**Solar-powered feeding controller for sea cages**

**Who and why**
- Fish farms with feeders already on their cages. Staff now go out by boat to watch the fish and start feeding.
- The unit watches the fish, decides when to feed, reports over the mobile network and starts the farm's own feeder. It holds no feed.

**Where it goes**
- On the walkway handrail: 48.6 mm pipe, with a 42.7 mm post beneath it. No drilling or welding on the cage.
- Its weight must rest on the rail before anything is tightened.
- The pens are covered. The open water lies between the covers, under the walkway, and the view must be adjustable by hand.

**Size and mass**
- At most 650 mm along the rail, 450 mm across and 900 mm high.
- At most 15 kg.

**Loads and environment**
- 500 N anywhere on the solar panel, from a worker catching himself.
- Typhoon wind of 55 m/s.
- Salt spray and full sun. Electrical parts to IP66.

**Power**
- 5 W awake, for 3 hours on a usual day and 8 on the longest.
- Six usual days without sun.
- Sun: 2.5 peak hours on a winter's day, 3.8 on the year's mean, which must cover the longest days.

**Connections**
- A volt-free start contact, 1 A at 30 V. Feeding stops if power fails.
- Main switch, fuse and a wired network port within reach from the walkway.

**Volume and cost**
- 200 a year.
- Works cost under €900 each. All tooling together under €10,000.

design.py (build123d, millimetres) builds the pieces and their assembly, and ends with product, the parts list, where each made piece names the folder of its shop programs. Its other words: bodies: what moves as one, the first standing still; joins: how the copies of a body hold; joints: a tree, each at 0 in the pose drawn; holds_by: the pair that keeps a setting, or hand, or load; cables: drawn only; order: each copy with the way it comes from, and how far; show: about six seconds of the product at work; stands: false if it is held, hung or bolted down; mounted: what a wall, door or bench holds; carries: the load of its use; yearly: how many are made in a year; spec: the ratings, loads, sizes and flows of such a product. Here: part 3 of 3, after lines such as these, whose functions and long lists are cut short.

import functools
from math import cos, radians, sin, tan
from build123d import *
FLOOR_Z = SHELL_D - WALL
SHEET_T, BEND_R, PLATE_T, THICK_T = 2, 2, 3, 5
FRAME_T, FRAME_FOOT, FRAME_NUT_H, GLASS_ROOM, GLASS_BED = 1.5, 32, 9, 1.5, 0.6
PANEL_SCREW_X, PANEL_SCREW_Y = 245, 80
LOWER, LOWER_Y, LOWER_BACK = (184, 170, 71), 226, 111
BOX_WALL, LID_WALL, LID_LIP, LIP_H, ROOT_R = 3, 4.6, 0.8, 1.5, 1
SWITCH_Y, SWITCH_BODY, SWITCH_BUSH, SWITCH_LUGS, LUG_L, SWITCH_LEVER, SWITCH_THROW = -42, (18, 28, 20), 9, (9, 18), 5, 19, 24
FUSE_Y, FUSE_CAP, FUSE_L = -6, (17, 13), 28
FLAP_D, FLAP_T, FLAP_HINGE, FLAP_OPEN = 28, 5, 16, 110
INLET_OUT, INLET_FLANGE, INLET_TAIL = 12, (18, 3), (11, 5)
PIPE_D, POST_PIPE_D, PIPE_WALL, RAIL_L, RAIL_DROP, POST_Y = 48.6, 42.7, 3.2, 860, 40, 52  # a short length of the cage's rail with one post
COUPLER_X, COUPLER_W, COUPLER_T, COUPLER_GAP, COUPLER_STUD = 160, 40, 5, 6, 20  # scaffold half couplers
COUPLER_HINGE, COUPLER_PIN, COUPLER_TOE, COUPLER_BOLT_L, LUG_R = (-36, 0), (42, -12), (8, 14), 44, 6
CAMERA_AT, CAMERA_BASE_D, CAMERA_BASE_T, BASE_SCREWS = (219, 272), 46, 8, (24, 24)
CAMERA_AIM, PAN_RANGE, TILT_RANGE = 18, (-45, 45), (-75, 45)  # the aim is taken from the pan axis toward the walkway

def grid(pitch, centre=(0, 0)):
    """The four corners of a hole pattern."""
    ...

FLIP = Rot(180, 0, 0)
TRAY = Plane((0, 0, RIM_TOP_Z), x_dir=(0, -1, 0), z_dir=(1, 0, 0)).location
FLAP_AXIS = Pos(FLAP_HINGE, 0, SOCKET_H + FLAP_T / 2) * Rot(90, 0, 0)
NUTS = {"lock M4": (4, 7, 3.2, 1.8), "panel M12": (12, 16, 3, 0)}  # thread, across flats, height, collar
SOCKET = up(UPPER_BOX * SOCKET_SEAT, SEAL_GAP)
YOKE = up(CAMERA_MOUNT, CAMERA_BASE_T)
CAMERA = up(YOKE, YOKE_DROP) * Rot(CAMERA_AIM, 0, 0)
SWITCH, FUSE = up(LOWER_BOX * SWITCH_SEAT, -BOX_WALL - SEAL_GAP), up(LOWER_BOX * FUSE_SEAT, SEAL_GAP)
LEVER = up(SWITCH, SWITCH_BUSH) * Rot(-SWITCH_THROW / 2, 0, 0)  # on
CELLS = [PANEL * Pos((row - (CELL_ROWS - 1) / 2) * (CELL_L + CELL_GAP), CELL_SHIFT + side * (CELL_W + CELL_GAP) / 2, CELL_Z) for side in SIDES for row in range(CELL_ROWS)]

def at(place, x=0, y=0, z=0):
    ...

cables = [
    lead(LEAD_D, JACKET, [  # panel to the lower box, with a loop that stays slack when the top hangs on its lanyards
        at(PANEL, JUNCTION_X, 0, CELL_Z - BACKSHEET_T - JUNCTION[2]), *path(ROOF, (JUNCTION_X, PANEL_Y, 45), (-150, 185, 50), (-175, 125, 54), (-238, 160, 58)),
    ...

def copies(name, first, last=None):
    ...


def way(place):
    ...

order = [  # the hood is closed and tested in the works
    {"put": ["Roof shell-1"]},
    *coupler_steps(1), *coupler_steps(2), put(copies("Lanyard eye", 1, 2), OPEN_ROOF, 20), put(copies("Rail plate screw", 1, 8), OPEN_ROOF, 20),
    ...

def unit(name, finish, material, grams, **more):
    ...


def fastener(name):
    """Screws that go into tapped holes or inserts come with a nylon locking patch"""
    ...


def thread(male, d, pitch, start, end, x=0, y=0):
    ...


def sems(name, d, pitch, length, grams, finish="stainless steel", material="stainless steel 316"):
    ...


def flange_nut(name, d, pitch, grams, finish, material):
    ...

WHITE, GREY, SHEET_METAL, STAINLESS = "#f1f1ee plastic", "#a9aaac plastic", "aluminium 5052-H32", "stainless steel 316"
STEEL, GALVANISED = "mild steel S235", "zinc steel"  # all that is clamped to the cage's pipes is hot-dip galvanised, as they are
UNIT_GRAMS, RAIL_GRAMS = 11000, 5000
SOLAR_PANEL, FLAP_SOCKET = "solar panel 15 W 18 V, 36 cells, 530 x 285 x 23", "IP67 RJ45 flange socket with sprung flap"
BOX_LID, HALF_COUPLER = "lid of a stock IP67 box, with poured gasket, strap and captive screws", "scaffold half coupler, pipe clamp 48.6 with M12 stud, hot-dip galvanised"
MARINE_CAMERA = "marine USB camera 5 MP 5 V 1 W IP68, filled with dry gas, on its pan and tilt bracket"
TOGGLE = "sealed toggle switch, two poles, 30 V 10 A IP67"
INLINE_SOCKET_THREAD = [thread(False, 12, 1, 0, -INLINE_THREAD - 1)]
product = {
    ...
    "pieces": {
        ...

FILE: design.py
        "Camera base": unit(MARINE_CAMERA, "stainless steel", STAINLESS, 70, threads=[thread(False, 4, 0.7, 0, CAMERA_BASE_T - 1, x, y) for x, y in grid(BASE_SCREWS)]),
        "Camera yoke": unit(MARINE_CAMERA, "stainless steel", STAINLESS, 70),
        "Camera housing": unit(MARINE_CAMERA, "stainless steel", STAINLESS, 170),
        "Camera window": unit(MARINE_CAMERA, "clear", "glass", 5),
        "Coupler body": unit(HALF_COUPLER, GALVANISED, STEEL, 345, threads=[thread(True, 12, 1.75, THICK_T - RAIL_DROP, THICK_T - RAIL_DROP - COUPLER_STUD)]),
        "Coupler jaw": unit(HALF_COUPLER, GALVANISED, STEEL, 175),
        "Coupler bolt": unit(HALF_COUPLER, GALVANISED, STEEL, 45, threads=[thread(True, 12, 1.75, 2 * LUG_R, COUPLER_BOLT_L)]),
        "Coupler nut": flange_nut(HALF_COUPLER, 12, 1.75, 17, GALVANISED, STEEL),
        "Stud nut": flange_nut("flange lock nut M12, hot-dip galvanised", 12, 1.75, 17, GALVANISED, STEEL),
        "Panel frame": unit(SOLAR_PANEL, "#e6e6e4 paint", "aluminium 6063-T6", 270, threads=[thread(False, 6, 1, 0, FRAME_NUT_H, x, y) for x, y in grid((2 * PANEL_SCREW_X, 2 * PANEL_SCREW_Y))]),
        "Panel edging": unit(SOLAR_PANEL, "light grey rubber", "rubber EPDM", 25),
        "Panel backsheet": unit(SOLAR_PANEL, "white plastic", "PET", 150),
        "Panel cell": unit(SOLAR_PANEL, "#222a4d plastic", "silicon", 2),  # blue coated silicon
        "Panel ribbons": unit(SOLAR_PANEL, "#d5d7dc paint", "copper", 10),  # tinned, and drawn flat over the cells that they join in series
        "Panel glass": unit(SOLAR_PANEL, "clear", "glass", 1180),
        "Panel junction box": unit(SOLAR_PANEL, "black plastic", "PC", 25),
        "Battery": unit("potted IP67 LiFePO4 battery 12.8 V 12 Ah with protection, thermistor, 5 A fuse and moulded lead", "#2b2b2d plastic", "ABS", 1450),
        "Fuse holder": unit("panel fuse holder IP67 with 3 A fuse 5 x 20", "black plastic", "PA6", 7, threads=[thread(True, 12, 1, 0, -FUSE_L / 2)]),
        "Main switch": unit(TOGGLE, "black plastic", "PA6", 24, threads=[thread(True, 12, 1, 0, SWITCH_BUSH + BOX_WALL)]),
        "Switch lever": unit(TOGGLE, "stainless steel", STAINLESS, 2.5),
        "Charge controller": unit("MPPT solar charge controller for LiFePO4 12.8 V 5 A with low-battery cut-off", "#2f7fc1 plastic", "ABS", 85),
        "Computer": unit("single-board computer 5 V 2 W, 85 x 56", "#1f6b3a plastic", "FR4", 45),
        "USB plug": unit("USB type A plug on a moulded lead", "black plastic", "PVC", 6),
        "Modem plug": unit("USB type C plug on a moulded lead", "black plastic", "PVC", 4),
        "Patch plug": unit("RJ45 plug on a flat patch lead", "grey plastic", "PC", 2),
        "Header plug": unit("keyed crimp housing JST XH, six poles, 3 A", "white plastic", "PA6", 0.7),
        "Modem": unit("LTE Cat 1 modem 5 V 1.5 W with USB and Ethernet", "#3a3f4a paint", "aluminium 6063-T6", 70),
        "Antenna": unit("self-adhesive LTE film antenna 50 ohm", "black plastic", "PET", 3),
        "Service socket": unit(FLAP_SOCKET, "chrome", "zinc", 45),
        "Socket flap": unit(FLAP_SOCKET, "#1560b0 plastic", "PC", 4),
        "Feeder socket": unit("M12 two-pole socket 4 A IP67 on a moulded lead of 3 mm", "black plastic", "PVC", 12, threads=INLINE_SOCKET_THREAD),
        "Lead plug": unit("keyed M12 cable socket 4 A IP67 on a moulded lead", "black plastic", "PVC", 12, threads=INLINE_SOCKET_THREAD),  # its coupling nut turns, not its body
        "Inlet": unit("keyed M12 panel plug 4 A IP67 with potted leads", "black plastic", "PA6", 4, threads=[thread(True, 12, 1, -BOX_WALL, INLET_OUT)]),
        "P-clip": unit("UV-stable nylon P-clip 15 mm", "black plastic", "PA6", 2),
        "Vent": unit("membrane vent 19 mm on a self-adhesive polyester carrier, IP67", "grey plastic", "PET", 0.3),  # the membrane itself is PTFE
        "Desiccant": unit("silica gel sachet 5 g", "white plastic", "PET", 5),
        "Panel nut": unit("panel nut M12 x 1", "black plastic", "PA6", 0.5, threads=[thread(False, 12, 1, 0, NUTS["panel M12"][2])]),
        "Seam bush": unit("long slit rubber grommet 24 x 12", "black rubber", "rubber EPDM", 9),
        "Panel grommet": unit("slit rubber grommet 18 x 5", "black rubber", "rubber EPDM", 2),
        "Lanyard eye": unit("M6 eye of a coated wire rope lanyard 1.5 x 450", "stainless steel", STAINLESS, 3),
        "Cable holder": unit("self-adhesive cable tie mount 28 x 28 with tie", "black plastic", "PA6", 3),
        "Cable tie": unit("UV-stable cable tie 4.8 x 200", "black plastic", "PA6", 1, flexible=True),
        "Entry seal": unit("sealing washer 12 x 17 x 1", "black rubber", "rubber EPDM", 0.2),
        "Lashing": unit("polyethylene rope 7 mm", "#161616 plastic", "rope", 18),
        "Handrail": unit("cage handrail and post, galvanised pipe 48.6 and 42.7", "#7f858c paint", STEEL, RAIL_GRAMS),
        **{name: sems("button head screw", 6, 1, 12, 7) for name in ("Seam bolt", "Rail plate screw")},
        **{name: sems("button head screw", 4, 0.7, 12, 2.4) for name in ("Floor bolt", "Stay plate screw")},
        "Top plate screw": sems("button head screw", 4, 0.7, 10, 1.8),
        "Stay bolt": sems("hexagon bolt", 6, 1, 12, 6.5),
        "Saddle bolt": sems("hot-dip galvanised hexagon bolt", 6, 1, 25, 9.5, GALVANISED, STEEL),
        "Saddle nut": flange_nut("flange lock nut M6, hot-dip galvanised", 6, 1, 4, GALVANISED, STEEL),
        "Chassis nut": flange_nut("flange lock nut M4", 4, 0.7, 1.5, "stainless steel", STAINLESS),
        "Sealing washer": {"bought": "NYLON M3"},
        **{name: fastener(size) for size, names in {
            "ISO7380 M6x12": ("Panel screw",), "ISO7380 M4x8": ("Box screw",), "ISO7380 M4x12": ("Chassis bolt", "Clip bolt", "Base screw"),
            "ISO7045 M3x6": ("Board screw",), "ISO7045 M3x10": ("Socket screw",), "ISO7045 M2.5x6": ("Computer screw",),
            "TAPPING 2.9x9.5": ("Carrier screw", "Modem screw"), "ISO10511 M4": ("Strap nut", "Clip nut"),
            "CLINCH M4": ("Clinch nut",), "STANDOFF M3x8": ("Standoff",), "STANDOFF M2.5x8": ("Computer standoff",), "STUD M4x10": ("Strap stud",),
            "STANDOFF M6x20": ("Seam standoff",), "STANDOFF M6x8": ("Floor standoff",),
        }.items() for name in names},
    },
    "bodies": {
        "hood": [],
        "yoke": ["Camera yoke-1"],
        "camera": ["Camera housing-1", "Camera window-1"],
        "flap": ["Socket flap-1"],
        "lever": ["Switch lever-1"],
    },
    "joins": [
        *[[name, "Carrier plate-1", "press"] for name in (*copies("Standoff", 1, 6), *copies("Computer standoff", 1, 4))],  # these, the clinch nuts and the studs lock into the sheet by an undercut
        *[[f"Clinch nut-{k}", sheet, "press"] for sheet, first, last in (("Lid angle-1", 1, 2), ("Far lid angle-1", 3, 4), ("Battery tray-1", 5, 8), ("Stay plate-1", 9, 12)) for k in range(first, last + 1)],
        *[[f"Floor standoff-{k}", sheet, "press"] for sheet, first, last in (("Rail plate-1", 1, 4), ("Rail plate-2", 5, 8), ("Stay plate-1", 9, 10)) for k in range(first, last + 1)],
        *[[f"Seam standoff-{k}", "Seam plate-1" if k <= 4 else "Seam plate-2", "press"] for k in range(1, 9)],
        *[[name, "Battery tray-1", "press"] for name in copies("Strap stud", 1, 4)],
        *[[name, "Computer-1", "press"] for name in (*copies("USB plug", 1, 2), "Header plug-1")],  # plugs hold by their spring contacts, RJ45 by its latch
        ["Modem plug-1", "Modem-1", "press"], ["Patch plug-1", "Modem-1", "press"], ["Patch plug-2", "Service socket-1", "press"],
        ["Feeder socket-1", "P-clip-1", "clamp"], *[[name, "Handrail-1", "clamp"] for name in copies("Coupler body", 1, 2)],
        ["Lower gasket-1", "Lower lid-1", "glue"], ["Upper gasket-1", "Upper lid-1", "glue"],  # poured into the groove by the boxes' maker
        ["Battery pad-1", "Battery strap-1", "glue"],  # self-adhesive foam
        *[[f"Side pad-{k}", "Battery tray-1" if k <= 2 else "Battery strap-1", "glue"] for k in range(1, 5)],
        ["Antenna-1", "Upper lid-1", "glue"], ["Vent-1", "Lower box-1", "glue"], ["Vent-2", "Upper box-1", "glue"],
        ["Desiccant-1", "Carrier plate-1", "glue"], ["Desiccant-2", "Upper box-1", "glue"],  # on a strip of tape, and changed whenever the box is opened
        *[[f"Cable holder-{k}", on, "glue"] for k, on in enumerate(("Tray-1", "Tray-1", "Roof shell-1"), 1)],
        *[[name, "Stay-1", "tie"] for name in copies("Cable tie", 1, 2)],
        *[[name, "Handrail-1", "glue"] for name in copies("Post liner", 1, 2)],  # the liners are cut from self-adhesive sheet
        *[[name, "Panel backsheet-1", "glue"] for name in copies("Panel cell", 1, len(CELLS))], ["Panel ribbons-1", "Panel glass-1", "glue"],  # laminated by the panel's maker
        *[[name, "Panel edging-1", "glue"] for name in ("Panel frame-1", "Panel glass-1", "Panel backsheet-1")], ["Panel junction box-1", "Panel backsheet-1", "glue"],
        ["Lashing-1", "Handrail-1", "tie"],
    ],
    "joints": [
        {"name": "pan", "type": "hinge", "on": "hood", "moves": "yoke", "at": list(YOKE.position), "axis": way(YOKE), "range": list(PAN_RANGE), "holds_by": ["Camera base-1", "Camera yoke-1"]},
        {"name": "tilt", "type": "hinge", "on": "yoke", "moves": "camera", "at": list(CAMERA.position), "axis": [0, 1, 0], "range": list(TILT_RANGE), "holds_by": ["Camera yoke-1", "Camera housing-1"]},
        {"name": "flap", "type": "hinge", "on": "hood", "moves": "flap", "at": list((SOCKET * FLAP_AXIS).position), "axis": way(SOCKET * FLAP_AXIS * FLIP), "range": [0, FLAP_OPEN], "holds_by": ["Socket flap-1", "Service socket-1"]},
        {"name": "switch", "type": "hinge", "on": "hood", "moves": "lever", "at": list(LEVER.position), "axis": way(SWITCH * Rot(0, 90, 0)), "range": [0, SWITCH_THROW], "holds_by": ["Switch lever-1", "Main switch-1"]},
    ],
    "cables": cables,
    "order": order,
    "show": [
        {"move": {"switch": SWITCH_THROW}, "seconds": 0.4}, {"move": {"tilt": -60}, "seconds": 0.8}, {"move": {"pan": -45}, "seconds": 0.6}, {"move": {"pan": 45, "tilt": 20}, "seconds": 1.2},
        {"move": {"pan": 0, "tilt": 0}, "seconds": 0.7}, {"move": {"switch": 0}, "seconds": 0.4}, {"move": {"flap": FLAP_OPEN}, "seconds": 1.1}, {"move": {"flap": 0}, "seconds": 0.8},
    ],
    "carries": [{"on": ["Panel frame-1"], "newtons": 500}],  # a worker who catches himself on the hood
    "stands": False,
    "mounted": ["Handrail-1"],
    "spec": {
        "grams": UNIT_GRAMS + RAIL_GRAMS, "volts": 12.8, "watts": 5, "run_hours": 8,  # the longest day's waking hours
        "ip": 66,  # of the boxes, the battery, the camera and every plug; the roof only sheds rain and drains
        "loads": [{"on": "Tray-1", "newtons": 540, "way": [1, 0, 0], "at": list(at(TRAY, 0, LOWER_Y, FLOOR_Z))}],  # a typhoon's 55 m/s into the open tray
    },
}
